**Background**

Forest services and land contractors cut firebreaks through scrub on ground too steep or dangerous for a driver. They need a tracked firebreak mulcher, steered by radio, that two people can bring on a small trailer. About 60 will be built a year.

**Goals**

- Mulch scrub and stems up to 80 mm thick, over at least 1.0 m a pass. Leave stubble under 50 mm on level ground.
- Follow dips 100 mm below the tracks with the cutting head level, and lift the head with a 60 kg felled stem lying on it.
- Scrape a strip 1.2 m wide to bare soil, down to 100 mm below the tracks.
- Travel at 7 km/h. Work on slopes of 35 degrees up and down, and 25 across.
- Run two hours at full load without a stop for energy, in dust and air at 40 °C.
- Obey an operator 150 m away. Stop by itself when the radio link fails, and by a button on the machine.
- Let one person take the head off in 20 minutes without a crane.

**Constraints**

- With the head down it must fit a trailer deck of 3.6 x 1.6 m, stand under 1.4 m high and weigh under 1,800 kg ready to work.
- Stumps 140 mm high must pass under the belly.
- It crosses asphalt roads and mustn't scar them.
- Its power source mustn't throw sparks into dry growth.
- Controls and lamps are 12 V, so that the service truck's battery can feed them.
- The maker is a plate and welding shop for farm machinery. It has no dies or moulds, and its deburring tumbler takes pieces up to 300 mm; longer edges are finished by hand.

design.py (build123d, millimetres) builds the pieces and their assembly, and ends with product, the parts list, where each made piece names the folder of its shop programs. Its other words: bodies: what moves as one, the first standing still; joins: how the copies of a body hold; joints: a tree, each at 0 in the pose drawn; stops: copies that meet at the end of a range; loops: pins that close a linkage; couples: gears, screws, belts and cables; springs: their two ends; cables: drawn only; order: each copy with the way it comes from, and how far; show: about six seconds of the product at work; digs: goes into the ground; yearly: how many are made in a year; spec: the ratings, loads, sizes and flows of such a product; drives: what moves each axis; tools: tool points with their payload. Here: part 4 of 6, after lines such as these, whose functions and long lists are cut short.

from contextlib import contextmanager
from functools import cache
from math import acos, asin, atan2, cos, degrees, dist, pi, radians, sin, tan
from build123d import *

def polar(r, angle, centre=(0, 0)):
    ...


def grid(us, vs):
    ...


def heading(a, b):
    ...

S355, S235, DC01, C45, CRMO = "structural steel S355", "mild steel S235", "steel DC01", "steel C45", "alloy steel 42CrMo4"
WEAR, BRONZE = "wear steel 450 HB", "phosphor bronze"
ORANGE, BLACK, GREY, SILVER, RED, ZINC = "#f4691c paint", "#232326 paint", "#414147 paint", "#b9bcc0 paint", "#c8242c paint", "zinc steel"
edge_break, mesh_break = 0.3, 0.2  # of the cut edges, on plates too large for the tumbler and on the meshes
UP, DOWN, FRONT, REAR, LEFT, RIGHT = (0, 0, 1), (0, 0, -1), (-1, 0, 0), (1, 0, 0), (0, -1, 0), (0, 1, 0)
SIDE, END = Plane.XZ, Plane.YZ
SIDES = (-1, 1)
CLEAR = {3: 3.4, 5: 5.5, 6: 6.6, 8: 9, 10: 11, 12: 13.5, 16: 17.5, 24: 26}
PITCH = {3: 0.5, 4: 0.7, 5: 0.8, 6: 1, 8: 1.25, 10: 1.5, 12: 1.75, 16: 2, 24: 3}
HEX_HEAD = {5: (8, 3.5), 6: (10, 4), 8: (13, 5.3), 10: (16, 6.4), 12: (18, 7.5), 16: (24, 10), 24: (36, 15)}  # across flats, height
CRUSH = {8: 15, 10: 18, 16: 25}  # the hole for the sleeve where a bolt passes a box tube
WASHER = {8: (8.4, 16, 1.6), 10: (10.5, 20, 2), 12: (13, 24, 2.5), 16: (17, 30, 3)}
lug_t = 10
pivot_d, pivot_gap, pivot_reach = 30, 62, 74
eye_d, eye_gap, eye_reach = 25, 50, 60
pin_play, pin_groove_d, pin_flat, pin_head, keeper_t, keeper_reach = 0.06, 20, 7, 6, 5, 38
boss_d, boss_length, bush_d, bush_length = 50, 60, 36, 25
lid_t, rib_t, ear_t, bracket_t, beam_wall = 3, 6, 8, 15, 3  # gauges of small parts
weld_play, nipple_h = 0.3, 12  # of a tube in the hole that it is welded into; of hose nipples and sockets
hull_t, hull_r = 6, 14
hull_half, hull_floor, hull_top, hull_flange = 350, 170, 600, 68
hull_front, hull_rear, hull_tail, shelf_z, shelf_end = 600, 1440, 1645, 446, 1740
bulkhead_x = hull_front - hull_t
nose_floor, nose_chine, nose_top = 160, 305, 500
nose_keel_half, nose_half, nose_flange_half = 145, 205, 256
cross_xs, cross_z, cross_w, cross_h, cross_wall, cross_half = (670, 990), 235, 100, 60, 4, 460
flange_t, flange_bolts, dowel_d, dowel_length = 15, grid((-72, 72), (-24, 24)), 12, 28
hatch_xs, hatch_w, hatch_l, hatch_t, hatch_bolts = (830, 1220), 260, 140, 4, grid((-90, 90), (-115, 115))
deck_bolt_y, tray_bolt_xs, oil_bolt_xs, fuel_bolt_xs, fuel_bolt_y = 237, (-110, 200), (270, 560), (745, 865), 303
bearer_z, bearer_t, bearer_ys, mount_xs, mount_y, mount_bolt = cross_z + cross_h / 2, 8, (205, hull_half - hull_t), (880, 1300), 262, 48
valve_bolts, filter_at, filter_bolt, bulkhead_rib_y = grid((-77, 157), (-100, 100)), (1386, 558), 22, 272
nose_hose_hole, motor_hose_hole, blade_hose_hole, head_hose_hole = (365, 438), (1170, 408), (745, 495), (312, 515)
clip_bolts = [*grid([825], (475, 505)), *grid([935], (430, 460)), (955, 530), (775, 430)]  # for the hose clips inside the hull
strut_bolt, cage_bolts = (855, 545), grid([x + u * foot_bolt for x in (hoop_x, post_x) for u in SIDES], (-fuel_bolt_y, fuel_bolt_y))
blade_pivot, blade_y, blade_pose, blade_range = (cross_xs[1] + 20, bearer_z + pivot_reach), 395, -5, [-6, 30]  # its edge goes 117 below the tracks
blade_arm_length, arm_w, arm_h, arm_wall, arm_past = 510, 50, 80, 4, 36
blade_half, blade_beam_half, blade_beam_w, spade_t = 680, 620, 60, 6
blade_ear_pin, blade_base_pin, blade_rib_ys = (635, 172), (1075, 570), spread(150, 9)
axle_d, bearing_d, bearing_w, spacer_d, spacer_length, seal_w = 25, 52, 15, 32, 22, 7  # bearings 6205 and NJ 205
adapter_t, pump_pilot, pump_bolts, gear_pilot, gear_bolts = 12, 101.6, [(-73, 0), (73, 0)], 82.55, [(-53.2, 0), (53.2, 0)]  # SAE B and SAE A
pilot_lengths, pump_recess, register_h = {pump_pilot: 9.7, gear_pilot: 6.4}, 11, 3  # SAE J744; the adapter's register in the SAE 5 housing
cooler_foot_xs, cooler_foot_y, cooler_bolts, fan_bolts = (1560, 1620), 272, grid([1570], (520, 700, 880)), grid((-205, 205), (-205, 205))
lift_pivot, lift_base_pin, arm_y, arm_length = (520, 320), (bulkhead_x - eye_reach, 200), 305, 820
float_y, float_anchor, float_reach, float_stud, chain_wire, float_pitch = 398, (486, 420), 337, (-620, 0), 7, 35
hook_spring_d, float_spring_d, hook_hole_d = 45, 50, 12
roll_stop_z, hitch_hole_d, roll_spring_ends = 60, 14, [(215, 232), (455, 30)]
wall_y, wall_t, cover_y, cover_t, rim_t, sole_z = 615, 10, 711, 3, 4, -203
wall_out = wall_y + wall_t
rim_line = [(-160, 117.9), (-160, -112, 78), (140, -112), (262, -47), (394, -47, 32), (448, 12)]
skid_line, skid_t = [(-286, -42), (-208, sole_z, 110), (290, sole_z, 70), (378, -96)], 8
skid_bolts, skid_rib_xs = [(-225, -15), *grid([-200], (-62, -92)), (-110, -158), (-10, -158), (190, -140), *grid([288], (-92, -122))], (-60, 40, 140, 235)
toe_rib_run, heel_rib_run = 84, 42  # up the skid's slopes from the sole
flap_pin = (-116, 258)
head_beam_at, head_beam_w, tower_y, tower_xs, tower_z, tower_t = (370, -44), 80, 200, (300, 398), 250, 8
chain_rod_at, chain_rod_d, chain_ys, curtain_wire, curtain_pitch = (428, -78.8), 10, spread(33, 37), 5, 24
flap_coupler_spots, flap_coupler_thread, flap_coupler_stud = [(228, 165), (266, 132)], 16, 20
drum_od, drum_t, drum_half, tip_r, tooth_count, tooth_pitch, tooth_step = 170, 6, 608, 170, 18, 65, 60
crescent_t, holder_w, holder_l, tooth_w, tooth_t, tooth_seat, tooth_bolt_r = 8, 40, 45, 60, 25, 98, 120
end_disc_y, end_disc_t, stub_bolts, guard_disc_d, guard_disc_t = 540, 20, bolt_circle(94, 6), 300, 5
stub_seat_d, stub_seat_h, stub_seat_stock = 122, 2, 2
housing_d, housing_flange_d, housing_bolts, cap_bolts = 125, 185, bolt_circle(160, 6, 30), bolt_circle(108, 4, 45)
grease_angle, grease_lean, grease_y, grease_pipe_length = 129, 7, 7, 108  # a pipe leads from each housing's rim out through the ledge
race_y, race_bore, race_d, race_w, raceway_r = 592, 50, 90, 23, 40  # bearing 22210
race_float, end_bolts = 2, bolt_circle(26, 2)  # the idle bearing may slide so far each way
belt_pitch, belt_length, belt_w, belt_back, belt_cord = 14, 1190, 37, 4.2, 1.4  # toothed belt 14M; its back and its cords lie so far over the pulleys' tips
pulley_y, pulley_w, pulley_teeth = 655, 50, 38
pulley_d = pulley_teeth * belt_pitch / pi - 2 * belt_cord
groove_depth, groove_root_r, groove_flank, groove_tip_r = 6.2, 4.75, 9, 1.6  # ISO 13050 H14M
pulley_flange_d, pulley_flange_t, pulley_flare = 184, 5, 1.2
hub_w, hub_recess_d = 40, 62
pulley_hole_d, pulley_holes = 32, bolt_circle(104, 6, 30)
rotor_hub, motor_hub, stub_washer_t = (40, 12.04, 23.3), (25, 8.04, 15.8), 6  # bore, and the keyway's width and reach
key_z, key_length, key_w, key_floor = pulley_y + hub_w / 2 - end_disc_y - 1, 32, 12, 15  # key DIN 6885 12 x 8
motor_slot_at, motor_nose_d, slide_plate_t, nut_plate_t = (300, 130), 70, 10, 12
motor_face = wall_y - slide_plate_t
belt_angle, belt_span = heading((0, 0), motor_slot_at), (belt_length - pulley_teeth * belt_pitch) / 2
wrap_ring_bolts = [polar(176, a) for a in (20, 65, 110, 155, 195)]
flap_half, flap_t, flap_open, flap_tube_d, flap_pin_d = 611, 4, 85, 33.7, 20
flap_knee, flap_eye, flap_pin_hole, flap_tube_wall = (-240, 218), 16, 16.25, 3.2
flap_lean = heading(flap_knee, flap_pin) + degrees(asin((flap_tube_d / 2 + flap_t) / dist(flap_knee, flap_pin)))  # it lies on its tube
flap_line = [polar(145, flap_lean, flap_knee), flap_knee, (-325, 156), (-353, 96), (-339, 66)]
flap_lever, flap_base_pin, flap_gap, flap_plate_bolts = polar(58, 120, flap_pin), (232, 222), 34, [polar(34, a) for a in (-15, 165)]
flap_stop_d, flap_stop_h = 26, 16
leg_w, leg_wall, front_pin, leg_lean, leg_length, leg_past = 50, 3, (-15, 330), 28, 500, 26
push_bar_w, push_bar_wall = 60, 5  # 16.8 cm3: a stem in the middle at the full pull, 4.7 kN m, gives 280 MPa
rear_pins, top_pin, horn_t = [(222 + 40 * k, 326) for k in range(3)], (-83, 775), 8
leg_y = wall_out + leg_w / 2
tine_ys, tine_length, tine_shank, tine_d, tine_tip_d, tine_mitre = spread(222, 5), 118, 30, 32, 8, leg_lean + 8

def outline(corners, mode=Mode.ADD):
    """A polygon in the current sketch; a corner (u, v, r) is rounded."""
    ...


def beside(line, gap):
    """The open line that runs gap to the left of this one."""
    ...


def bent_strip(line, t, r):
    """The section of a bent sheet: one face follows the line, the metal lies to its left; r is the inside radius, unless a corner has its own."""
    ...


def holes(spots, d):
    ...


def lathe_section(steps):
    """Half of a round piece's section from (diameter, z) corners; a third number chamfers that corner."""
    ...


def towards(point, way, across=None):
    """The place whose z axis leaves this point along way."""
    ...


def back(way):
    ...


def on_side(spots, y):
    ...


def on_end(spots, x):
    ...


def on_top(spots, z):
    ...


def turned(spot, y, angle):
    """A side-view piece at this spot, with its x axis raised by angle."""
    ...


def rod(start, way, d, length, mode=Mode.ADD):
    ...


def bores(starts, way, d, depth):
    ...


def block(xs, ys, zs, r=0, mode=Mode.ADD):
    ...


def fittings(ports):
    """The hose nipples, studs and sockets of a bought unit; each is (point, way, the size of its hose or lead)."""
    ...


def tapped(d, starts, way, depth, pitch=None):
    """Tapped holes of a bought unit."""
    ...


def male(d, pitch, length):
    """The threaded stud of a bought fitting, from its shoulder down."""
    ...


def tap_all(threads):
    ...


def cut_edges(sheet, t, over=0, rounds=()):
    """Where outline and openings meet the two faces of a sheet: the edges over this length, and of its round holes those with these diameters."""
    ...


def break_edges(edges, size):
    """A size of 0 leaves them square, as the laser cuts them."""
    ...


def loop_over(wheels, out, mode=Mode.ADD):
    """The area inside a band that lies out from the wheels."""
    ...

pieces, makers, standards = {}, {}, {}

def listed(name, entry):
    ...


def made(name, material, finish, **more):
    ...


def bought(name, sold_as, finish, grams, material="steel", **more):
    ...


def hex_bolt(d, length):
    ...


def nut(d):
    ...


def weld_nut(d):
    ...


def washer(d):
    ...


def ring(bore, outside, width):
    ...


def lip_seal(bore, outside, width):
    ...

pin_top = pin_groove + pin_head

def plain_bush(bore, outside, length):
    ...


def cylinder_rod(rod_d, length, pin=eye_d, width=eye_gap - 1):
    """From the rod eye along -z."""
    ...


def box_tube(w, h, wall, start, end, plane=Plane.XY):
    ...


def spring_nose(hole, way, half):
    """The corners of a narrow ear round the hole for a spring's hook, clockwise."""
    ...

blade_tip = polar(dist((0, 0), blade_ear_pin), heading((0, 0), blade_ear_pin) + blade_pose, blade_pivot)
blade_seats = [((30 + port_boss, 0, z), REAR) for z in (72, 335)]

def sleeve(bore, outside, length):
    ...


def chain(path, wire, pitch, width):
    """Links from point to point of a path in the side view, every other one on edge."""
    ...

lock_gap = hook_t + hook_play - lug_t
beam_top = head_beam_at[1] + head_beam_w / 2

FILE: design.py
@made("Spring lug", S355, ORANGE)
def make_spring_lug():  # on the back of the beam
    y, foot = roll_spring_ends[1][0], beam_top - 45
    with BuildPart() as part:
        with BuildSketch(END):
            outline([(y + 5, foot, 8), (y + 5, beam_top - 8, 8), *spring_nose(roll_spring_ends[1], heading(*roll_spring_ends[::-1]), 13.5), (y + 60, beam_top - 8, 8), (y + 60, foot, 8)])
            holes(roll_spring_ends[1:], hook_hole_d)
        extrude(amount=ear_t / 2, both=True)
    return part.part


@made("Wrap guard", S355, ORANGE)
def make_wrap_guard(edge=edge_break):
    """Half a ring round the rotor's end disc; the rotor goes in through its open side."""
    with BuildPart() as part:
        with BuildSketch(SIDE):
            with BuildLine():
                CenterArc((0, 0), 172, 5, 200)
            trace(line_width=32)
            holes(wrap_ring_bolts, CLEAR[8])
        extrude(amount=rib_t / 2, both=True)
        break_edges(cut_edges(part, rib_t), edge)
    return part.part


# ---- Skids and chains
@made("Skid sole", WEAR, GREY)
def make_skid_sole(edge=edge_break):
    with BuildPart() as part:
        with BuildSketch(SIDE):
            bent_strip(skid_line, skid_t, 60)
        extrude(amount=(cover_y + cover_t - wall_out) / 2, both=True)
        break_edges(cut_edges(part, skid_t), edge)
    return part.part


@made("Skid cheek", S355, BLACK)
def make_skid_cheek(edge=edge_break):
    inside = [(*p[:2], *q[2:]) for p, q in zip(beside(skid_line, skid_t), skid_line)]
    rim = [p[:2] for p in beside(rim_line, -4)]
    with BuildPart() as part:
        with BuildSketch(SIDE):
            outline([*inside, (inside[-1][0] - 20, rim[3][1] - 6, 5), (rim[3][0], rim[3][1] - 6), (rim[2][0], rim[2][1] - 2), (rim[1][0] - 2, rim[1][1] - 2, 86), (rim[0][0] - 2, 8, 10), (-235, 14, 15)])
            holes(skid_bolts, CLEAR[10])
        extrude(amount=rib_t / 2, both=True)
        break_edges(cut_edges(part, rib_t), edge)
    return part.part


def skid_rib_spots():
    """Each rib's place on the skid's underside, and the slope there."""
    tip, toe, heel, tail = (corner[:2] for corner in skid_line)
    return [(polar(toe_rib_run, heading(toe, tip), toe), heading(tip, toe)), *(((x, sole_z), 0) for x in skid_rib_xs), (polar(heel_rib_run, heading(heel, tail), heel), heading(heel, tail))]


@made("Skid rib", S355, BLACK)
def make_skid_rib():
    with BuildPart() as part:
        with BuildSketch(END):
            outline([(0, 0), (76, 0), (76, 6), (8, 70), (0, 70)])
        extrude(amount=rib_t / 2, both=True)
    return part.part


chain_rod_half, chain_rod_thread, chain_pin_y, chain_pin_d, chain_pin_length = wall_out + 22, 28, wall_out + 15, 3, 20


@made("Chain rod", S235, ZINC, threads=[{"male": True, "d": 10, "pitch": 1.5, "from": [0, s * (chain_rod_half - chain_rod_thread), 0], "to": [0, s * chain_rod_half, 0]} for s in SIDES])
def make_chain_rod():
    with BuildPart() as part:
        rod((0, -chain_rod_half, 0), RIGHT, chain_rod_d, 2 * chain_rod_half)
        bores(on_end(grid((-chain_pin_y, chain_pin_y), [0]), chain_rod_d / 2), FRONT, chain_pin_d, chain_rod_d)
    return part.part


@bought("Spring pin", "spring pin ISO 8752 3 x 20", "blackened steel", 1)
def make_spring_pin():  # keeps a nut that has shaken loose
    return ring(chain_pin_d - 1.2, chain_pin_d, chain_pin_length)


@bought("Curtain chain", "round steel chain 5 x 24, five links, zinc plated", ZINC, 60)
def make_curtain_chain():
    """Hangs from a rod at the origin."""
    top = chain_rod_d / 2 + 0.2
    return chain([(0, top - k * (curtain_pitch + 0.3)) for k in range(6)], curtain_wire, curtain_pitch, chain_rod_d + 1)


# ======================================================================== Rotor
@made("Rotor tube", S355, GREY)
def make_rotor_tube():
    with BuildPart() as part:
        with BuildSketch(Plane.XY.offset(-drum_half)):
            Circle(drum_od / 2)
            holes([(0, 0)], drum_od - 2 * drum_t)
        extrude(amount=2 * drum_half)
    return part.part


def rotor_end_blank(stock=0):
    """A disc with a raised seat for the stub; with stock on the seat and in the pilot, as it is welded in."""
    outside, pilot = drum_od - 2 * drum_t - weld_play, race_bore - 2 * stock
    with BuildPart() as part:
        revolve(lathe_section([(pilot, -end_disc_t), (outside, -end_disc_t, 1), (outside, -stub_seat_h, 3), (stub_seat_d, -stub_seat_h), (stub_seat_d, stock), (pilot, stock, 1)]), Axis.Z)
    return part.part


@made("Rotor end", S355, GREY)
def make_rotor_end():  # both seats are faced, and both pilots bored, on one axis after the rotor's last weld
    with BuildPart() as part:
        add(rotor_end_blank())
        bores(on_top(stub_bolts, 0), DOWN, 12, end_disc_t)
    return part.part


@made("Rotor disc", S355, BLACK)
def make_rotor_disc(edge=edge_break):
    with BuildPart() as part:
        with BuildSketch():
            Circle(guard_disc_d / 2)
            holes([(0, 0)], drum_od + weld_play)
        extrude(amount=guard_disc_t)
        break_edges(cut_edges(part, guard_disc_t, rounds=[guard_disc_d]), edge)
    return part.part


@made("Crescent", S355, GREY)
def make_crescent():
    """Carries a tooth that looks along +x from x = 0, and trails behind it to limit the bite."""
    r = drum_od / 2 + 0.05
    with BuildPart() as part:
        with BuildSketch(SIDE):
            with BuildLine():
                Polyline(polar(r, 66), (tooth_t + 6, tooth_seat - 6), (tooth_t, tooth_seat), (0, tooth_seat), (0, tip_r - 14))
                ThreePointArc((0, tip_r - 14), polar(146, 145), polar(122, 198))
                Line(polar(122, 198), polar(r, 216))
                ThreePointArc(polar(r, 216), polar(r, 140), polar(r, 66))
            make_face()
        extrude(amount=crescent_t / 2, both=True)
    return part.part


@made("Crescent bridge", S355, GREY)
def make_crescent_bridge():
    with BuildPart() as part:
        with BuildSketch():
            Rectangle(holder_w, 36)
            holes([(0, 0)], 14)
        extrude(amount=-rib_t)
    return part.part


@made("Tooth holder", S355, GREY)
def make_tooth_holder():
    with BuildPart() as part:
        with BuildSketch(END):
            Rectangle(holder_w, holder_w)
        extrude(amount=-holder_l)
        bores([(0, 0, 0)], FRONT, CLEAR[16], holder_l)
    return part.part


tooth_h, tooth_bevel = tip_r - tooth_seat - 2, 50


@made("Tooth", CRMO, "blackened steel")
def make_tooth():
    """Its leading face lies on z = 0, its seat on y = 0."""
    with BuildPart() as part:
        with BuildSketch(END):
            outline([(0, 0), (tooth_h, 0), (tooth_h - tooth_t / tan(radians(tooth_bevel)), tooth_t), (0, tooth_t)])
        extrude(amount=tooth_w / 2, both=True)
        bores([(0, tooth_bolt_r - tooth_seat, 0)], UP, 16, tooth_t)
    return part.part


def stub_shaft(driven):
    """z = 0 is the rotor's end."""
    seat = race_y - end_disc_y + (0 if driven else race_float)
    shoulder = seat + race_w - 0.5
    end = pulley_y + hub_w - end_disc_y - 0.5 if driven else shoulder
    nose = [(race_bore + 0.02, shoulder, 1), (39.95, shoulder), (39.95, end, 1)] if driven else [(race_bore + 0.02, shoulder, 1)]
    with BuildPart() as part:
        revolve(lathe_section([(0, -8), (race_bore - 0.04, -8, 1), (race_bore - 0.04, 0), (118, 0), (118, 15, 1), (60, 15), (60, seat, 1), (race_bore + 0.02, seat), *nose, (0, end)]), Axis.Z)
        bores(on_top(stub_bolts, 0), UP, CLEAR[12], 15)
        for d, depth in ((12, 24), (10.2, 30)) if driven else ((8, 17), (6.8, 22)):
            bores(on_top([(0, 0)] if driven else end_bolts, end), DOWN, d, depth)
        if driven:
            with BuildSketch(END.offset(key_floor)):
                with Locations((0, key_z)):
                    SlotOverall(key_length, key_w, rotation=90)
            extrude(amount=6, mode=Mode.SUBTRACT)
    return part.part


@made("Drive stub", CRMO, "steel")
def make_drive_stub():
    return stub_shaft(True)


@made("Idle stub", CRMO, "steel")
def make_idle_stub():
    return stub_shaft(False)


@bought("Rotor key", "parallel key DIN 6885 A 12 x 8 x 32", "steel", 22)
def make_rotor_key():
    with BuildPart() as part:
        with BuildSketch(END):
            SlotOverall(key_length, key_w, rotation=90)
        extrude(amount=8)
    return part.part


housing_t, cap_t = 12, 8
# Grease goes through the housing's flange and the cap's spigot to the bearing's outer side, and drives the old out under the inner seal's lip
grease_mouth, grease_way, grease_depth = (housing_flange_d / 2, 0, grease_y), on_side([polar(1, grease_lean)], 0)[0], 50
grease_d, grease_thread = 5, (6, 9)  # the thread's size and depth
cap_grease_holes = [((*polar(race_d / 2, angle), -11), (*polar(-1, angle), 0)) for angle in range(0, 360, 90)]  # one of them meets the grease way, however the cap is turned


@made("Bearing housing", S355, BLACK)
def make_bearing_housing():
    """z = 0 is the wall's outer face; its nose stands inside the rotor tube, which shields the seal."""
    seat = race_y - wall_out
    with BuildPart() as part:
        revolve(lathe_section([(64, seat - 17), (housing_d, seat - 17, 1), (housing_d, 0), (housing_flange_d, 0), (housing_flange_d, housing_t, 1), (race_d, housing_t, 1), (race_d, seat), (80, seat, 1), (80, seat - 13), (64, seat - 13)]), Axis.Z)
        bores(on_top(housing_bolts, 0), UP, CLEAR[10], housing_t)
        bores(on_top(cap_bolts, housing_t), DOWN, 8, 16)
        bores(on_top(cap_bolts, housing_t), DOWN, 6.8, 21)
        bores([grease_mouth], back(grease_way), *grease_thread)
        bores([grease_mouth], grease_way, grease_thread[0], 1)
        bores([grease_mouth], back(grease_way), grease_d, grease_depth)
    return part.part


@bought("Grease pipe", "grease nipple extension M6, 108 long", ZINC, 50, threads=male(6, 1, 8) + tapped(6, [(0, 0, grease_pipe_length)], DOWN, 8))
def make_grease_pipe():
    with BuildPart() as part:
        revolve(lathe_section([(3, -8), (6, -8), (6, 2), (9, 3.5), (9, grease_pipe_length), (6, grease_pipe_length), (6, grease_pipe_length - 8), (3, grease_pipe_length - 8)]), Axis.Z)
    return part.part


def bearing_cap(driven):
    """z = 0 is the housing's face."""
    reach = race_y + race_w - wall_out - housing_t + (0 if driven else 2 * race_float)
    inside = [(72, cap_t, 0.5), (72, -1), (64, -1), (64, -8), (80, -8)] if driven else [(0, cap_t), (0, 0), (80, 0)]
    with BuildPart() as part:
        revolve(lathe_section([(80, reach), (race_d - 0.06, reach, 0.5), (race_d - 0.06, 0), (128, 0), (128, cap_t, 1), *inside]), Axis.Z)
        bores(on_top(cap_bolts, 0), UP, CLEAR[8], cap_t)
        for mouth, way in cap_grease_holes:
            bores([mouth], way, grease_d, 6)
    return part.part


@made("Drive cap", S355, ZINC)
def make_drive_cap():  # fixes its bearing
    return bearing_cap(True)


@made("Blind cap", S355, ZINC)
def make_blind_cap():  # lets its bearing float
    return bearing_cap(False)


ROTOR_BEARING = "spherical roller bearing 22210, 50 x 90 x 23, packed with grease"


@bought("Rotor bearing inner ring", ROTOR_BEARING, "steel", 390)
def make_rotor_bearing_inner_ring():  # with its rollers
    with BuildPart() as part:
        add(ring(race_bore, race_d, race_w))
        with Locations((0, 0, race_w / 2)):
            Sphere(raceway_r - 0.05, mode=Mode.INTERSECT)
    return part.part


@bought("Rotor bearing outer ring", ROTOR_BEARING, "steel", 230)
def make_rotor_bearing_outer_ring():
    with BuildPart() as part:
        add(ring(race_bore, race_d, race_w))
        with Locations((0, 0, race_w / 2)):
            Sphere(raceway_r, mode=Mode.SUBTRACT)
    return part.part


@bought("Rotor seal", "radial shaft seal 60 x 80 x 8", "black rubber", 30, "rubber NBR")
def make_rotor_seal():
    return lip_seal(60, 80, 8)


@bought("Cap seal", "radial shaft seal 55 x 72 x 8", "black rubber", 24, "rubber NBR")
def make_cap_seal():
    return lip_seal(55, 72, 8)


@made("Pulley spacer", C45, "steel")
def make_pulley_spacer():
    return sleeve(40.1, 55, pulley_y - race_y - race_w)


@made("Stub washer", S355, ZINC)
def make_stub_washer():
    with BuildPart() as part:
        with BuildSketch():
            Circle(29)
            holes([(0, 0)], 13)
        extrude(amount=stub_washer_t)
    return part.part


@made("End plate", S355, ZINC)
def make_end_plate():  # on two screws, which the rotor's turning can't undo
    with BuildPart() as part:
        with BuildSketch():
            Circle(29)
            holes(end_bolts, CLEAR[8])
        extrude(amount=stub_washer_t)
    return part.part


def pulley_outline():
    """A tooth's tip lies on +x, over the keyway."""
    root = (pulley_d / 2 - groove_depth + groove_root_r, 0)
    feet = [polar(groove_root_r, s * (90 + groove_flank), root) for s in SIDES]
    mouth = [polar(groove_depth, s * groove_flank, foot) for s, foot in zip(SIDES, feet)]
    with BuildSketch() as groove:
        with BuildLine():
            ThreePointArc(feet[0], polar(groove_root_r, 180, root), feet[1])
            Polyline(feet[1], mouth[1], mouth[0], feet[0])
        make_face()
    with BuildSketch() as teeth:
        Circle(pulley_d / 2)
        with PolarLocations(0, pulley_teeth, 180 / pulley_teeth):
            add(groove.sketch, mode=Mode.SUBTRACT)
        fillet([v for v in teeth.vertices() if abs(Vector(v).length - pulley_d / 2) < 0.001 and abs(v.Y) > 0.001], groove_tip_r)
    return teeth.sketch


def toothed_pulley(bore, keyway, key_top, flange_outboard):
    """One flange on each pulley, on opposite sides, keeps the belt on."""
    face, inward = (pulley_w, -1) if flange_outboard else (0, 1)
    guide = face + inward * pulley_flange_t
    with BuildPart() as part:
        extrude(pulley_outline(), amount=pulley_w, dir=UP)
        revolve(lathe_section([(0, face), (pulley_flange_d, face, 0.3), (pulley_flange_d, guide - inward * pulley_flare, 0.3), (pulley_d + 1, guide), (0, guide)]), Axis.Z)
        revolve(lathe_section([(0, 0), (bore + 1, 0), (bore, 0.5), (bore, hub_w, 0.5), (hub_recess_d, hub_w), (hub_recess_d, pulley_w - 0.5), (hub_recess_d + 1, pulley_w), (0, pulley_w)]), Axis.Z, mode=Mode.SUBTRACT)
        block((0, key_top), (-keyway / 2, keyway / 2), (0, pulley_w), mode=Mode.SUBTRACT)
        bores(on_top(pulley_holes, 0), UP, pulley_hole_d, pulley_w)
    return part.part


@made("Rotor pulley", C45, "blackened steel")
def make_rotor_pulley():
    return toothed_pulley(*rotor_hub, flange_outboard=False)


@made("Motor pulley", C45, "blackened steel")
def make_motor_pulley():
    return toothed_pulley(*motor_hub, flange_outboard=True)


@bought("Belt", f"toothed belt {belt_length}-14M-{belt_w}, {belt_pitch} mm pitch, polyurethane with carbon cords, for H14M pulleys", "black rubber", 350, "rubber PU")
def make_belt():
    """From the rotor's pulley along x to the motor's; z is across."""
    with BuildPart() as part:
        with BuildSketch():
            with Locations((belt_span / 2, 0)):
                SlotCenterToCenter(belt_span, pulley_d + 2 * belt_back)
                SlotCenterToCenter(belt_span, pulley_d, mode=Mode.SUBTRACT)
        extrude(amount=belt_w / 2, both=True)
    return part.part


ROTOR_MOTOR = "axial piston motor 28 cc, 280 bar, SAE B, with overhung-load bearing and anti-cavitation valve"
motor_holes, motor_flange_t = grid([0], (-73, 73)), 18
coupler_sizes = {"Rotor coupler": (22, 40, 24), "Drain coupler": (16, 24, 14), "Flap coupler": (flap_coupler_thread, 28, 12)}  # thread, body and hose
rotor_motor_seats = [("Rotor coupler", (56, -35, -192)), ("Rotor coupler", (56, 7, -192)), ("Drain coupler", (56, 41, -192))]
rotor_motor_threads = [thread for name, point in rotor_motor_seats for thread in tapped(coupler_sizes[name][0], [point], FRONT, 14, 1.5)]
motor_nose_length, motor_shaft_end = 44, pulley_y + hub_w - motor_face - 0.5


@bought("Rotor motor case", ROTOR_MOTOR, BLACK, 11000, "cast iron", threads=rotor_motor_threads)
def make_rotor_motor_case():
    """z = 0 is its flange's face."""
    with BuildPart() as part:
        with BuildSketch():
            SlotOverall(176, 40, rotation=90)
            Circle(61)
            holes(motor_holes, CLEAR[12])
        extrude(amount=-motor_flange_t)
        revolve(lathe_section([(0, -190), (112, -190, 10), (112, 0), (pump_pilot, 0), (pump_pilot, pilot_lengths[pump_pilot]), (motor_nose_d, pilot_lengths[pump_pilot]), (motor_nose_d, motor_nose_length), (0, motor_nose_length)]), Axis.Z)
        block((-46, 56), (-56, 56), (-215, -170), 2)
        bores([(0, 0, motor_nose_length)], DOWN, 35.2, motor_nose_length + 36)
        tap_all(rotor_motor_threads)
    return part.part


def coupler_ports(name):
    return {"hose": ((0, 0, 2.5 * coupler_sizes[name][1]), UP, coupler_sizes[name][2])}


def quick_coupler(name, stud=12):
    """Both halves, drawn joined"""
    thread, d, _ = coupler_sizes[name]
    with BuildPart() as part:
        revolve(lathe_section([(0, -stud), (thread, -stud), (thread, 0), (0.8 * d, 0), (0.8 * d, 0.8 * d), (d, 0.8 * d, 1.5), (d, 1.8 * d, 1.5), (0.85 * d, 1.8 * d), (0.85 * d, 2.5 * d, 1), (0, 2.5 * d)]), Axis.Z)
        fittings(coupler_ports(name))
    return part.part


@bought("Rotor coupler", "flat-face quick coupler ISO 16028 size 16, 350 bar, M22 x 1.5", ZINC, 650, threads=male(22, 1.5, 12))
def make_rotor_coupler():
    return quick_coupler("Rotor coupler")


@bought("Drain coupler", "flat-face quick coupler ISO 16028 size 6, M16 x 1.5", ZINC, 180, threads=male(16, 1.5, 12))
def make_drain_coupler():
    return quick_coupler("Drain coupler")


flap_coupler_tail = {"tail": ((0, 0, -flap_coupler_stud), DOWN, 12)}


@bought("Flap coupler", "flat-face bulkhead quick coupler ISO 16028 size 6, connects under trapped pressure, M16 x 1.5", ZINC, 240, threads=male(flap_coupler_thread, 1.5, flap_coupler_stud))
def make_flap_coupler():
    with BuildPart() as part:
        add(quick_coupler("Flap coupler", flap_coupler_stud))
        with BuildSketch():
            RegularPolygon(12, 6, major_radius=False)
        extrude(amount=8)
        rod((0, 0, -flap_coupler_stud), DOWN, 14, nipple_h)
    return part.part


@listed("Coupler nut", {"bought": f"ISO4035 M{flap_coupler_thread}x1.5"})
def make_coupler_nut():
    with BuildPart() as part:
        with BuildSketch():
            RegularPolygon(HEX_HEAD[flap_coupler_thread][0] / 2, 6, major_radius=False)
            holes([(0, 0)], flap_coupler_thread)
        extrude(amount=8)
    return part.part


@made("Motor slide", S355, ZINC)
def make_motor_slide():  # takes the SAE B pilot inside the wall, and keeps the wall's slots covered
    with BuildPart() as part:
        with BuildSketch():
            outline([(-80, -32, 10), (-56, -88, 10), (28, -88, 10), (64, -30, 10), (64, 30, 10), (28, 88, 10), (-56, 88, 10), (-80, 32, 10)])
            holes([(0, 0)], pump_pilot + 0.4)
            holes(motor_holes, CLEAR[12])
        extrude(amount=slide_plate_t)
    return part.part


@made("Motor nut plate", S355, ZINC)
def make_motor_nut_plate():  # slides with the motor, outside the wall
    with BuildPart() as part:
        with BuildSketch():
            with BuildLine():
                CenterArc((0, 0), motor_holes[1][1], -102, 204)
            trace(line_width=28)
            holes(motor_holes, 12)
        extrude(amount=nut_plate_t)
    return part.part


@bought("Rotor motor shaft", ROTOR_MOTOR, "steel", 720, threads=tapped(12, [(0, 0, motor_shaft_end)], DOWN, 22))
def make_rotor_motor_shaft():
    shoulder = pulley_y - motor_face
    with BuildPart() as part:
        revolve(lathe_section([(0, -35.8), (35, -35.8), (35, shoulder), (24.97, shoulder), (24.97, motor_shaft_end), (12, motor_shaft_end), (12, motor_shaft_end - 22), (0, motor_shaft_end - 22)]), Axis.Z)
        block((9, 15.5), (-4, 4), (shoulder + 4, shoulder + 36))  # key DIN 6885 8 x 7
    return part.part


# ======================================================================== Flap
@made("Flap", S355, ORANGE)
def make_flap(edge=edge_break):
    with BuildPart() as part:
        with BuildSketch(SIDE):
            bent_strip(flap_line, flap_t, 8)
        extrude(amount=flap_half, both=True)
        with BuildSketch(Plane(on_side([flap_line[0]], 0)[0], x_dir=RIGHT, z_dir=on_side([polar(1, heading(*flap_line[:2]) - 90)], 0)[0])):
            RectangleRounded(flap_gap + 18, 88, 1)  # the levers rise through here
        extrude(amount=-flap_t, mode=Mode.SUBTRACT)
        break_edges(cut_edges(part, flap_t), edge)
    return part.part


flap_boss_length = 37
flap_tube_half = wall_y - 1 - flap_boss_length


@made("Flap tube", S355, ORANGE)
def make_flap_tube():
    return ring(flap_tube_d - 2 * flap_tube_wall, flap_tube_d, 2 * flap_tube_half)


@made("Flap boss", S355, ORANGE)
def make_flap_boss():
    with BuildPart() as part:
        revolve(lathe_section([(26, 0), (33.5, 0, 1), (33.5, flap_boss_length, 0.5), (26, flap_boss_length, 0.5)]), Axis.Z)
    return part.part


@made("Flap bush", BRONZE, "bronze")
def make_flap_bush():
    return plain_bush(flap_pin_d + pin_play, 26, 20)


def flap_rib_edge():
    return [p[:2] for p in beside(flap_line, flap_t)]


@made("Flap rib", S355, ORANGE)
def make_flap_rib():
    edge = flap_rib_edge()
    with BuildPart() as part:
        with BuildSketch(SIDE):
            outline([polar(10, flap_lean + 90, flap_pin), polar(40, heading(*edge[:2]), edge[0]), (*edge[1], 10), (*edge[2], 10), (*edge[3], 10), polar(6, heading(edge[4], edge[3]), edge[4]), (-326, 96), (-300, 140), (-222, 190),
                     polar(28, flap_lean - 110, flap_pin), polar(10, flap_lean - 90, flap_pin)])
            holes([flap_pin], flap_tube_d + weld_play)
        extrude(amount=rib_t / 2, both=True)
    return part.part


flap_stop = polar(flap_t + flap_stop_d / 2, heading(*flap_line[2:4]) + 90, polar(42, heading(*flap_line[2:4]), flap_line[2]))


@made("Flap stop", S355, ORANGE)
def make_flap_stop():  # the shut flap lies on one at each wall
    return sleeve(CLEAR[10], flap_stop_d, flap_stop_h)


@made("Flap lever", S355, BLACK)
def make_flap_lever():  # it swings evenly about the square to its cylinder
    with BuildPart() as part:
        with BuildSketch(SIDE):
            loop_over([(flap_pin, 25), (flap_lever, 17)], 0)
            holes([flap_pin], flap_tube_d + weld_play)
            holes([flap_lever], flap_pin_hole)
        extrude(amount=ear_t / 2, both=True)
    return part.part


@made("Flap cylinder lug", S355, ORANGE)
def make_flap_cylinder_lug():
    x, z = flap_base_pin
    with BuildPart() as part:
        with BuildSketch(SIDE):
            outline([(x - 26, z + 24, 20), (x - 20, z - 30, 20), (tower_xs[0], 168), (tower_xs[0], 205), (x + 22, z + 22, 20)])
            holes([flap_base_pin], flap_pin_hole)
        extrude(amount=ear_t / 2, both=True)
    return part.part


@made("Flap pivot", S355, ORANGE)
def make_flap_pivot():  # welded into its flange and painted with it; the journal is masked, and greased when it is fitted
    with BuildPart() as part:
        revolve(lathe_section([(0, -wall_t - 36), (flap_pin_d, -wall_t - 36, 1.5), (flap_pin_d, 8), (32, 8), (32, 16, 2), (0, 16)]), Axis.Z)
    return part.part


@made("Pivot flange", S355, ORANGE)
def make_pivot_flange():
    with BuildPart() as part:
        with BuildSketch():
            outline([(-76, 0, 13), (0, -29, 24), (76, 0, 13), (0, 29, 24)])
            holes([(0, 0)], flap_pin_d + 0.4)
            holes([(-34, 0), (34, 0)], CLEAR[8])
        extrude(amount=horn_t)
    return part.part


FLAP_CYLINDER = "hydraulic cylinder 32/18 x 79, 160 bar"
flap_barrel_length, flap_ports = 235, {"A": ((0, -20, 56), LEFT, 12), "B": ((0, -20, 200), LEFT, 12)}


@bought("Flap cylinder barrel", FLAP_CYLINDER, BLACK, 1300)
def make_flap_cylinder_barrel():
    with BuildPart() as part:
        revolve(lathe_section([(0, 36), (40, 36, 4), (40, flap_barrel_length, 2), (0, flap_barrel_length)]), Axis.Z)
        block((-10, 10), (-12, 12), (0, 38))
        rod((0, 0.5 - flap_gap / 2, 0), RIGHT, 32, flap_gap - 1)
        fittings(flap_ports)
        bores([(0, -flap_gap, 0)], RIGHT, flap_eye, 2 * flap_gap)
        bores([(0, 0, flap_barrel_length)], DOWN, 18.1, flap_barrel_length - 44)
    return part.part


@bought("Flap cylinder rod", FLAP_CYLINDER, "chrome", 600)
def make_flap_cylinder_rod():
    return cylinder_rod(18, 230, flap_eye, flap_gap - 1)


flap_fork = flap_gap + 2 * ear_t


@bought("Shoulder screw", "shoulder screw ISO 7379 16 x 50, M12", "blackened steel", 130, threads=[{"male": True, "d": 12, "pitch": PITCH[12], "from": [0, 0, -flap_fork], "to": [0, 0, -flap_fork - 18]}])
def make_shoulder_screw():
    d = flap_eye - pin_play
    with BuildPart() as part:
        revolve(lathe_section([(0, -flap_fork - 18), (12, -flap_fork - 18), (12, -flap_fork), (d, -flap_fork), (d, 0), (24, 0), (24, 11, 1), (0, 11)]), Axis.Z)
        with BuildSketch(Plane.XY.offset(11)):
            RegularPolygon(4, 6, major_radius=False)
        extrude(amount=-6, mode=Mode.SUBTRACT)
    return part.part


# ======================================================================== Push frame
bar_at = polar(leg_length, 90 + leg_lean, front_pin)
FRAME = turned(bar_at, 0, leg_lean)  # the push bar's middle; z runs up the legs
stay_length = dist(rear_pins[1], top_pin)


@made("Push bar", S355, GREY)
def make_push_bar():
    return box_tube(push_bar_w, push_bar_w, push_bar_wall, -leg_y - leg_w / 2, leg_y + leg_w / 2, SIDE)


def frame_leg(start, end, pins):
    with BuildPart() as part:
        add(box_tube(leg_w, leg_w, leg_wall, start, end))
        break_edges(part.faces().filter_by(Axis.Z).edges(), edge_break)
        bores(on_side(grid([0], pins), -leg_w / 2), RIGHT, CRUSH[16], leg_w)
    return part.part


@made("Leg sleeve", S355, GREY)
def make_leg_sleeve():
    return sleeve(CLEAR[16], CRUSH[16] - weld_play, leg_w)


@made("Front leg", S355, GREY)
def make_front_leg():
    return frame_leg(-leg_length - leg_past, -push_bar_w / 2, [-leg_length])


@made("Rear stay", S355, GREY)
def make_rear_stay():
    return frame_leg(-leg_past, stay_length + leg_past - 4, [0, stay_length])


def corner_plate(horn, edge=0):
    on_leg = lambda u, v: polar(v, 90 + leg_lean, polar(u, leg_lean, bar_at))
    past = push_bar_w / 2 + 4
    front = [(-414, 797, 14), (-422, 745, 14), (*on_leg(-past, -22), 15)] if horn else [(*on_leg(past, -4), 3), on_leg(past, -past), (*on_leg(-27, -past), 3)]
    with BuildPart() as part:
        with BuildSketch(SIDE):
            outline([(-46, 806 if horn else 800, 20), *front, (*on_leg(-27, -148), 6), (*on_leg(34, -148), 14), (*on_leg(50, -98), 22), (-52, 744, 20)])
            holes([top_pin], CLEAR[16])
        extrude(amount=horn_t / 2, both=True)
        break_edges(cut_edges(part, horn_t), edge)
    return part.part


@made("Horn plate", S355, GREY)
def make_horn_plate(edge=edge_break):
    return corner_plate(True, edge=edge)


@made("Corner plate", S355, GREY)
def make_corner_plate():
    return corner_plate(False)


@made("Frame gusset", S355, GREY)
def make_frame_gusset(edge=edge_break):
    """The corner between leg and bar is at the origin."""
    with BuildPart() as part:
        with BuildSketch(END):
            outline([(0, -275), (0, -140), (255, 0), (368, 0), (350, -52, 22), (268, -58, 40), (118, -135, 330), (52, -240, 40), (44, -275, 16)])
        extrude(amount=rib_t / 2, both=True)
        break_edges(cut_edges(part, rib_t), edge)
    return part.part


@made("Tine", S355, "#2c2427 paint")
def make_tine():
    with BuildPart() as part:
        revolve(lathe_section([(0, -20), (tine_d, -20), (tine_d, tine_shank), (tine_tip_d, tine_length), (0, tine_length)]), Axis.Z)
        split(bisect_by=Plane((0, 0, 0), z_dir=(sin(radians(tine_mitre)), 0, cos(radians(tine_mitre)))), keep=Keep.TOP)
    return part.part


# ======================================================================== The assembly plan
# Each fit() places copies, gives them to a body, lists their joins and adds a step to the order of assembly.
# Every screw that has no lock nut goes in with medium thread locker.
# Frames are welded and painted before anything is screwed to them; the order takes them in turn
places, bodies, joins, order = {}, {"hull": []}, [], []
joints, stops, loops, couples, springs, drives = [], [], [], [], [], []
bench = {"body": "hull", "frame": Location(), "steps": order}


def world(point):
    return [round(v, 4) for v in (bench["frame"] * Pos(*point)).position]


def world_way(way):
    return [round(v, 6) for v in (bench["frame"] * Pos(*way)).position - bench["frame"].position]


def place(name, location, body=None, **joined):
    places.setdefault(name, []).append(bench["frame"] * (location if isinstance(location, Location) else Pos(*location)))
    copy = f"{name}-{len(places[name])}"
    bodies.setdefault(body or bench["body"], []).append(copy)
    for kind, others in joined.items():
        joins.extend([copy, other, kind] for other in ([others] if isinstance(others, str) else others))
    return copy


def step(copies, way=None, travel=300, path=None, **more):
    move = {"path": [world_way(leg) for leg in path]} if path else {"from": world_way(way), "travel": travel} if way else {}
    bench["steps"].append({"put": list(copies), **move, **more})


def fit(name, location=(0, 0, 0), way=None, travel=300, path=None, body=None, **joined):
    """One copy, or a list of copies that go in from the same side."""
    copies = [place(name, spot, body, **joined) for spot in (location if isinstance(location, list) else [location])]
    step(copies, way, travel, path)
    return copies if isinstance(location, list) else copies[0]


@contextmanager
def working(body=None, frame=None):
    before = dict(bench)
    bench.update(body=body or before["body"], frame=before["frame"] if frame is None else frame)
    yield
    bench.update(before)


@contextmanager
def aside(name, way, travel=300, path=None):
    """What is fitted inside is built as a group, and then brought in."""
    outer, bench["steps"] = bench["steps"], []
    yield
    outer.append({"group": name, "steps": bench["steps"]})
    bench["steps"] = outer
    step(["@" + name], way, travel, path)


def shifted(spots, way, by):
    return [tuple(Vector(p) + Vector(way) * by) for p in spots]


def screw(name, spots, way, under=None, through=None, then=(), nuts_then=()):
    """Screws whose heads bear at the spots and look along way; under: a washer and its thickness; through: the grip, where nuts go on; then: the rest of their way out."""
    d, length = standards[name]
    path = [tuple(Vector(way) * (length + 3)), *then] if then else None
    if under:
        fit(under[0], [towards(p, way) for p in spots], way, 12, path)
    screws = fit(name, [towards(p, way) for p in shifted(spots, way, under[1] if under else 0)], way, length + 3, path)
    if through:
        fit(nut(d), [towards(p, back(way)) for p in shifted(spots, way, -through)], back(way), length - through + 3,
            [tuple(Vector(way) * (through - length - 3)), *nuts_then] if nuts_then else None)
    return screws


def weld_nuts(d, spots, way, plate):
    fit(weld_nut(d), [towards(p, way) for p in spots], way, 20, weld=plate)


def sleeves_in(name, spots, way, tube):
    """Sleeves that keep a box tube from being crushed by its bolts; the spots lie on the tube's far face."""
    fit(name, [towards(p, way) for p in spots], way, 60, weld=tube)


def flat_washer(d):
    return washer(d), WASHER[d][2]


def fork(gap, y):
    return [y + s * (gap + lug_t) / 2 for s in SIDES]

def pin_in(name, spot, y, s, keeper_angle, nipple="Grease nipple"):
    """A pin from the side s through the fork whose middle is at y, with its keeper."""
    gap, out = {"Pivot pin": pivot_gap, "Cylinder pin": eye_gap, "Lock pin": lock_gap}[name], (0, s, 0)
    face, along = (spot[0], y + s * (gap / 2 + lug_t), spot[1]), on_side([polar(1, keeper_angle)], 0)[0]
    with aside(f"pin {len(places.get('Pin keeper', [])) + 1}", out, gap + 2 * lug_t + 5):
        fit(name, towards(face, out, along))
        fit("Pin keeper", towards(face, out, along), along, 30)
    screw(hex_bolt(8, 16), shifted(shifted([face], along, keeper_reach), out, keeper_t), out, flat_washer(8) if name == "Lock pin" else None)
    if nipple:
        fit(nipple, towards(shifted([face], out, pin_top)[0], out, back(along)), out, 8)


def bush_in(boss, spot, y):
    for s in SIDES:
        fit("Pivot bush", towards((spot[0], y + s * (boss_length / 2 - bush_length), spot[1]), (0, s, 0)), (0, s, 0), 40, press=boss)


def hinge(name, on, at, axis=RIGHT, **more):
    joints.append({"name": name, "type": "hinge", "on": on, "moves": name, "at": world(at), "axis": world_way(axis), **more})


def cylinder_in(kind, name, on, works, base, tip, y, way, travel=200, over=False, banjo=None, seats=(), hose_ways=()):
    """A cylinder from its base pin to its rod pin: the barrel swings, the rod slides in it and closes the loop. Its banjos go in on the bench; their hoses' ways are in the barrel's frame."""
    along, across = (on_side([polar(1, heading(base, tip) + turn)], 0)[0] for turn in (0, 90 if (tip[0] > base[0]) != over else -90))
    base, tip = on_side([base, tip], y)
    with aside(name, way, travel):
        pair = [place(f"{kind} barrel", towards(base, along, across), name), place(f"{kind} rod", towards(tip, along, across), f"{name} rod")]
        step(pair)
        with working(name, places[f"{kind} barrel"][-1]):
            for (point, out), hose_way in zip(seats, hose_ways):
                fit(banjo, towards(point, out, hose_way), out, 12)
    hinge(name, on, base)
    joints.append({"name": f"{name} rod", "type": "slide", "on": name, "moves": f"{name} rod", "at": world(tip), "axis": world_way(along), "range": strokes[kind]})
    loops.append({"between": [f"{name} rod", works], "at": world(tip), "axis": world_way(RIGHT)})
    return pair


def hand(s):
    return "left" if s < 0 else "right"


strokes = {}  # from the pose as drawn; the cylinders are made to these strokes, and their ends stop the joints


# ---- The hull is welded and painted
tub = fit("Main tub")
weld_nuts(8, [(x + u, v, hull_floor + hull_t) for x in hatch_xs for u, v in hatch_bolts], UP, tub)
weld_nuts(8, on_top(grid(fuel_bolt_xs, (-fuel_bolt_y, fuel_bolt_y)), hull_top - hull_t), DOWN, tub)
weld_nuts(10, on_top(cage_bolts, hull_top - hull_t), DOWN, tub)
for s in SIDES:
    weld_nuts(8, on_side([strut_bolt, *clip_bolts], s * (hull_half - hull_t)), (0, -s, 0), tub)
bulkhead = fit("Bulkhead", (bulkhead_x, 0, 0), FRONT, weld=tub)
bulkhead_ribs = fit("Bulkhead rib", [(0, s * bulkhead_rib_y, 0) for s in SIDES], UP, 500, weld=[tub, bulkhead])
cross_tubes = [fit("Cross tube", (x, 0, cross_z), LEFT, 1000, weld=[tub, *ribs]) for x, ribs in zip(cross_xs, (bulkhead_ribs, []))]
with aside("tail", REAR, 400):
    tail = fit("Tail plate", weld=tub)
    weld_nuts(8, on_top(grid(cooler_foot_xs, (-cooler_foot_y, cooler_foot_y)), shelf_z - hull_t), DOWN, tail)
with aside("nose", FRONT):
    nose = fit("Nose tub", weld=bulkhead)
    weld_nuts(8, on_top(grid(tray_bolt_xs + oil_bolt_xs, (-deck_bolt_y, deck_bolt_y)), nose_top - hull_t), DOWN, nose)
fit("Nose plate", way=FRONT, weld=nose)
for s in SIDES:
    out = (0, s, 0)
    fit("Engine bearer", Pos(0, 0, bearer_z + bearer_t / 2) * Rot(90 - 90 * s, 0, 0), path=[(0, -s * 100, 0), (-30, 0, 500)], weld=[tub, cross_tubes[1]])
    for x, tube in zip(cross_xs, cross_tubes):
        flange = fit("Track flange", (x, s * (cross_half + flange_t / 2), cross_z), out, weld=tube)
        fit("Flange dowel", towards((x, s * cross_half, cross_z), out), out, 20, press=flange)
    for y in fork(pivot_gap, s * arm_y):
        fit("Pivot lug", turned(lift_pivot, y, 0), FRONT, 800, weld=bulkhead)
    for y in fork(eye_gap, s * arm_y):
        fit("Cylinder lug", turned(lift_base_pin, y, 0), FRONT, 800, weld=bulkhead)
    for y in fork(pivot_gap, s * blade_y):
        fit("Blade lug", (0, y, 0), UP, 500, weld=cross_tubes[1])
    bracket_x = blade_base_pin[0] - eye_reach
    bracket = fit("Cylinder bracket", Pos(bracket_x - bracket_t * (s < 0), s * hull_half, blade_base_pin[1]) * Rot(0, 0, 90 - 90 * s), out, weld=tub)
    fit("Bracket gusset", Pos(bracket_x - bracket_t, s * hull_half, blade_base_pin[1]) * Rot(90 - 90 * s, 0, 0), out, weld=[tub, bracket])
    for y in fork(eye_gap, s * blade_y):
        fit("Cylinder lug", turned(blade_base_pin, y, 180), UP, weld=bracket)
    fit("Spring bracket", (0, s * float_y, 0), UP, 500, weld=cross_tubes[0])
step([place("Bulkhead trim", (bulkhead_x + hull_t / 2, 0, 0), clamp=bulkhead)], in_place="wound")
for s in SIDES:
    for name, spot, y in (("Nose grommet", nose_hose_hole, nose_half), ("Motor hose grommet", motor_hose_hole, hull_half), ("Blade hose grommet", blade_hose_hole, hull_half)):
        step([place(name, towards(on_side([spot], s * (y - hull_t / 2))[0], RIGHT))], in_place="wound")
step([place("Head hose grommet", towards(on_end([head_hose_hole], bulkhead_x + hull_t / 2)[0], REAR, UP))], in_place="wound")
for s in SIDES:
    screw(hex_bolt(8, 16), on_side(clip_bolts, s * hull_half), (0, s, 0))
fit("Belly hatch", [(x, 0, hull_floor) for x in hatch_xs], DOWN, 100)
screw(hex_bolt(8, 20), [(x + u, v, hull_floor - hatch_t) for x in hatch_xs for u, v in hatch_bolts], DOWN)

# ---- Rear blade
BLADE = turned(blade_pivot, 0, blade_pose)
with working("blade", BLADE), aside("blade", REAR, 900):
    beam = fit("Blade beam", (blade_arm_length + blade_beam_w / 2, 0, 0))
    spade = fit("Spade", way=DOWN, weld=beam)
    fit("Spade rib", [(0, y, 0) for y in blade_rib_ys], (1, 0, 1), weld=[beam, spade])
    arms = fit("Blade arm", [(0, s * blade_y, 0) for s in SIDES], FRONT, weld=beam)
    bosses = [fit("Pivot boss", towards((0, s * blade_y, 0), RIGHT), (0, s, 0), 100, weld=arm) for s, arm in zip(SIDES, arms)]
    for s, arm in zip(SIDES, arms):
        fit("Blade ear", [(0, y, 0) for y in fork(eye_gap, s * blade_y)], UP, weld=arm)
    for s, boss, arm in zip(SIDES, bosses, arms):
        bush_in(boss, (0, 0), s * blade_y)
        fit("Arm plug", towards((-arm_past, s * blade_y, 0), FRONT), FRONT, 20, press=arm)
        fit("Beam plug", towards((blade_arm_length + blade_beam_w / 2, s * blade_beam_half, 0), (0, s, 0)), (0, s, 0), 20, press=beam)
hinge("blade", "hull", on_side([blade_pivot], 0)[0], range=blade_range)
strokes["Blade cylinder"] = [-25, 123]
for s in SIDES:
    pin_in("Pivot pin", blade_pivot, s * blade_y, s, -90, "Angle nipple")  # greased from above, and drawn through the slot in the motor plate
    pair = cylinder_in("Blade cylinder", f"{hand(s)} blade cylinder", "hull", "blade", blade_base_pin, blade_tip, s * blade_y, UP,
                       banjo="Port elbow", seats=blade_seats, hose_ways=[(0, *polar(1, -90 + s * turn)) for turn in (0, 7)])
    pin_in("Cylinder pin", blade_base_pin, s * blade_y, s, 180)
    with working("blade", BLADE):
        pin_in("Cylinder pin", blade_ear_pin, s * blade_y, s, 225)
# Two cylinders push 31 kN and pull 21.5 kN each, on a lever of 221 mm at the least; 10 L a minute
# "brake": the valve block's counterbalance valves hold every cylinder, and burst valves the four that carry the head
drives.append({"joint": "blade", "by": pair, "rated": 9000, "peak": 10200, "speed": 10, "brake": True})


# ---- Track units
def bearing_in(kind, wheel, wheel_body, axle, spot, y, s, sleeved=True, greased=False):
    """A bearing, its seal and the sleeve that the seal runs on, from the side s; y is the shoulder. A greased wheel's lips look outward, so that fresh grease flushes them."""
    out, at = (0, s, 0), lambda depth: towards((spot[0], s * (y + depth), spot[1]), (0, s, 0))
    rings = [place(f"{kind} bearing inner ring", at(0), press=axle), place(f"{kind} bearing outer ring", at(0), wheel_body, press=wheel)]
    step(rings, out, 60)
    fit("Wheel seal", at(bearing_w + 1 + seal_w) * Rot(180, 0, 0) if greased else at(bearing_w + 1), out, 50, body=wheel_body, press=wheel)
    if sleeved:
        fit("Seal sleeve", at(bearing_w), out, 50)
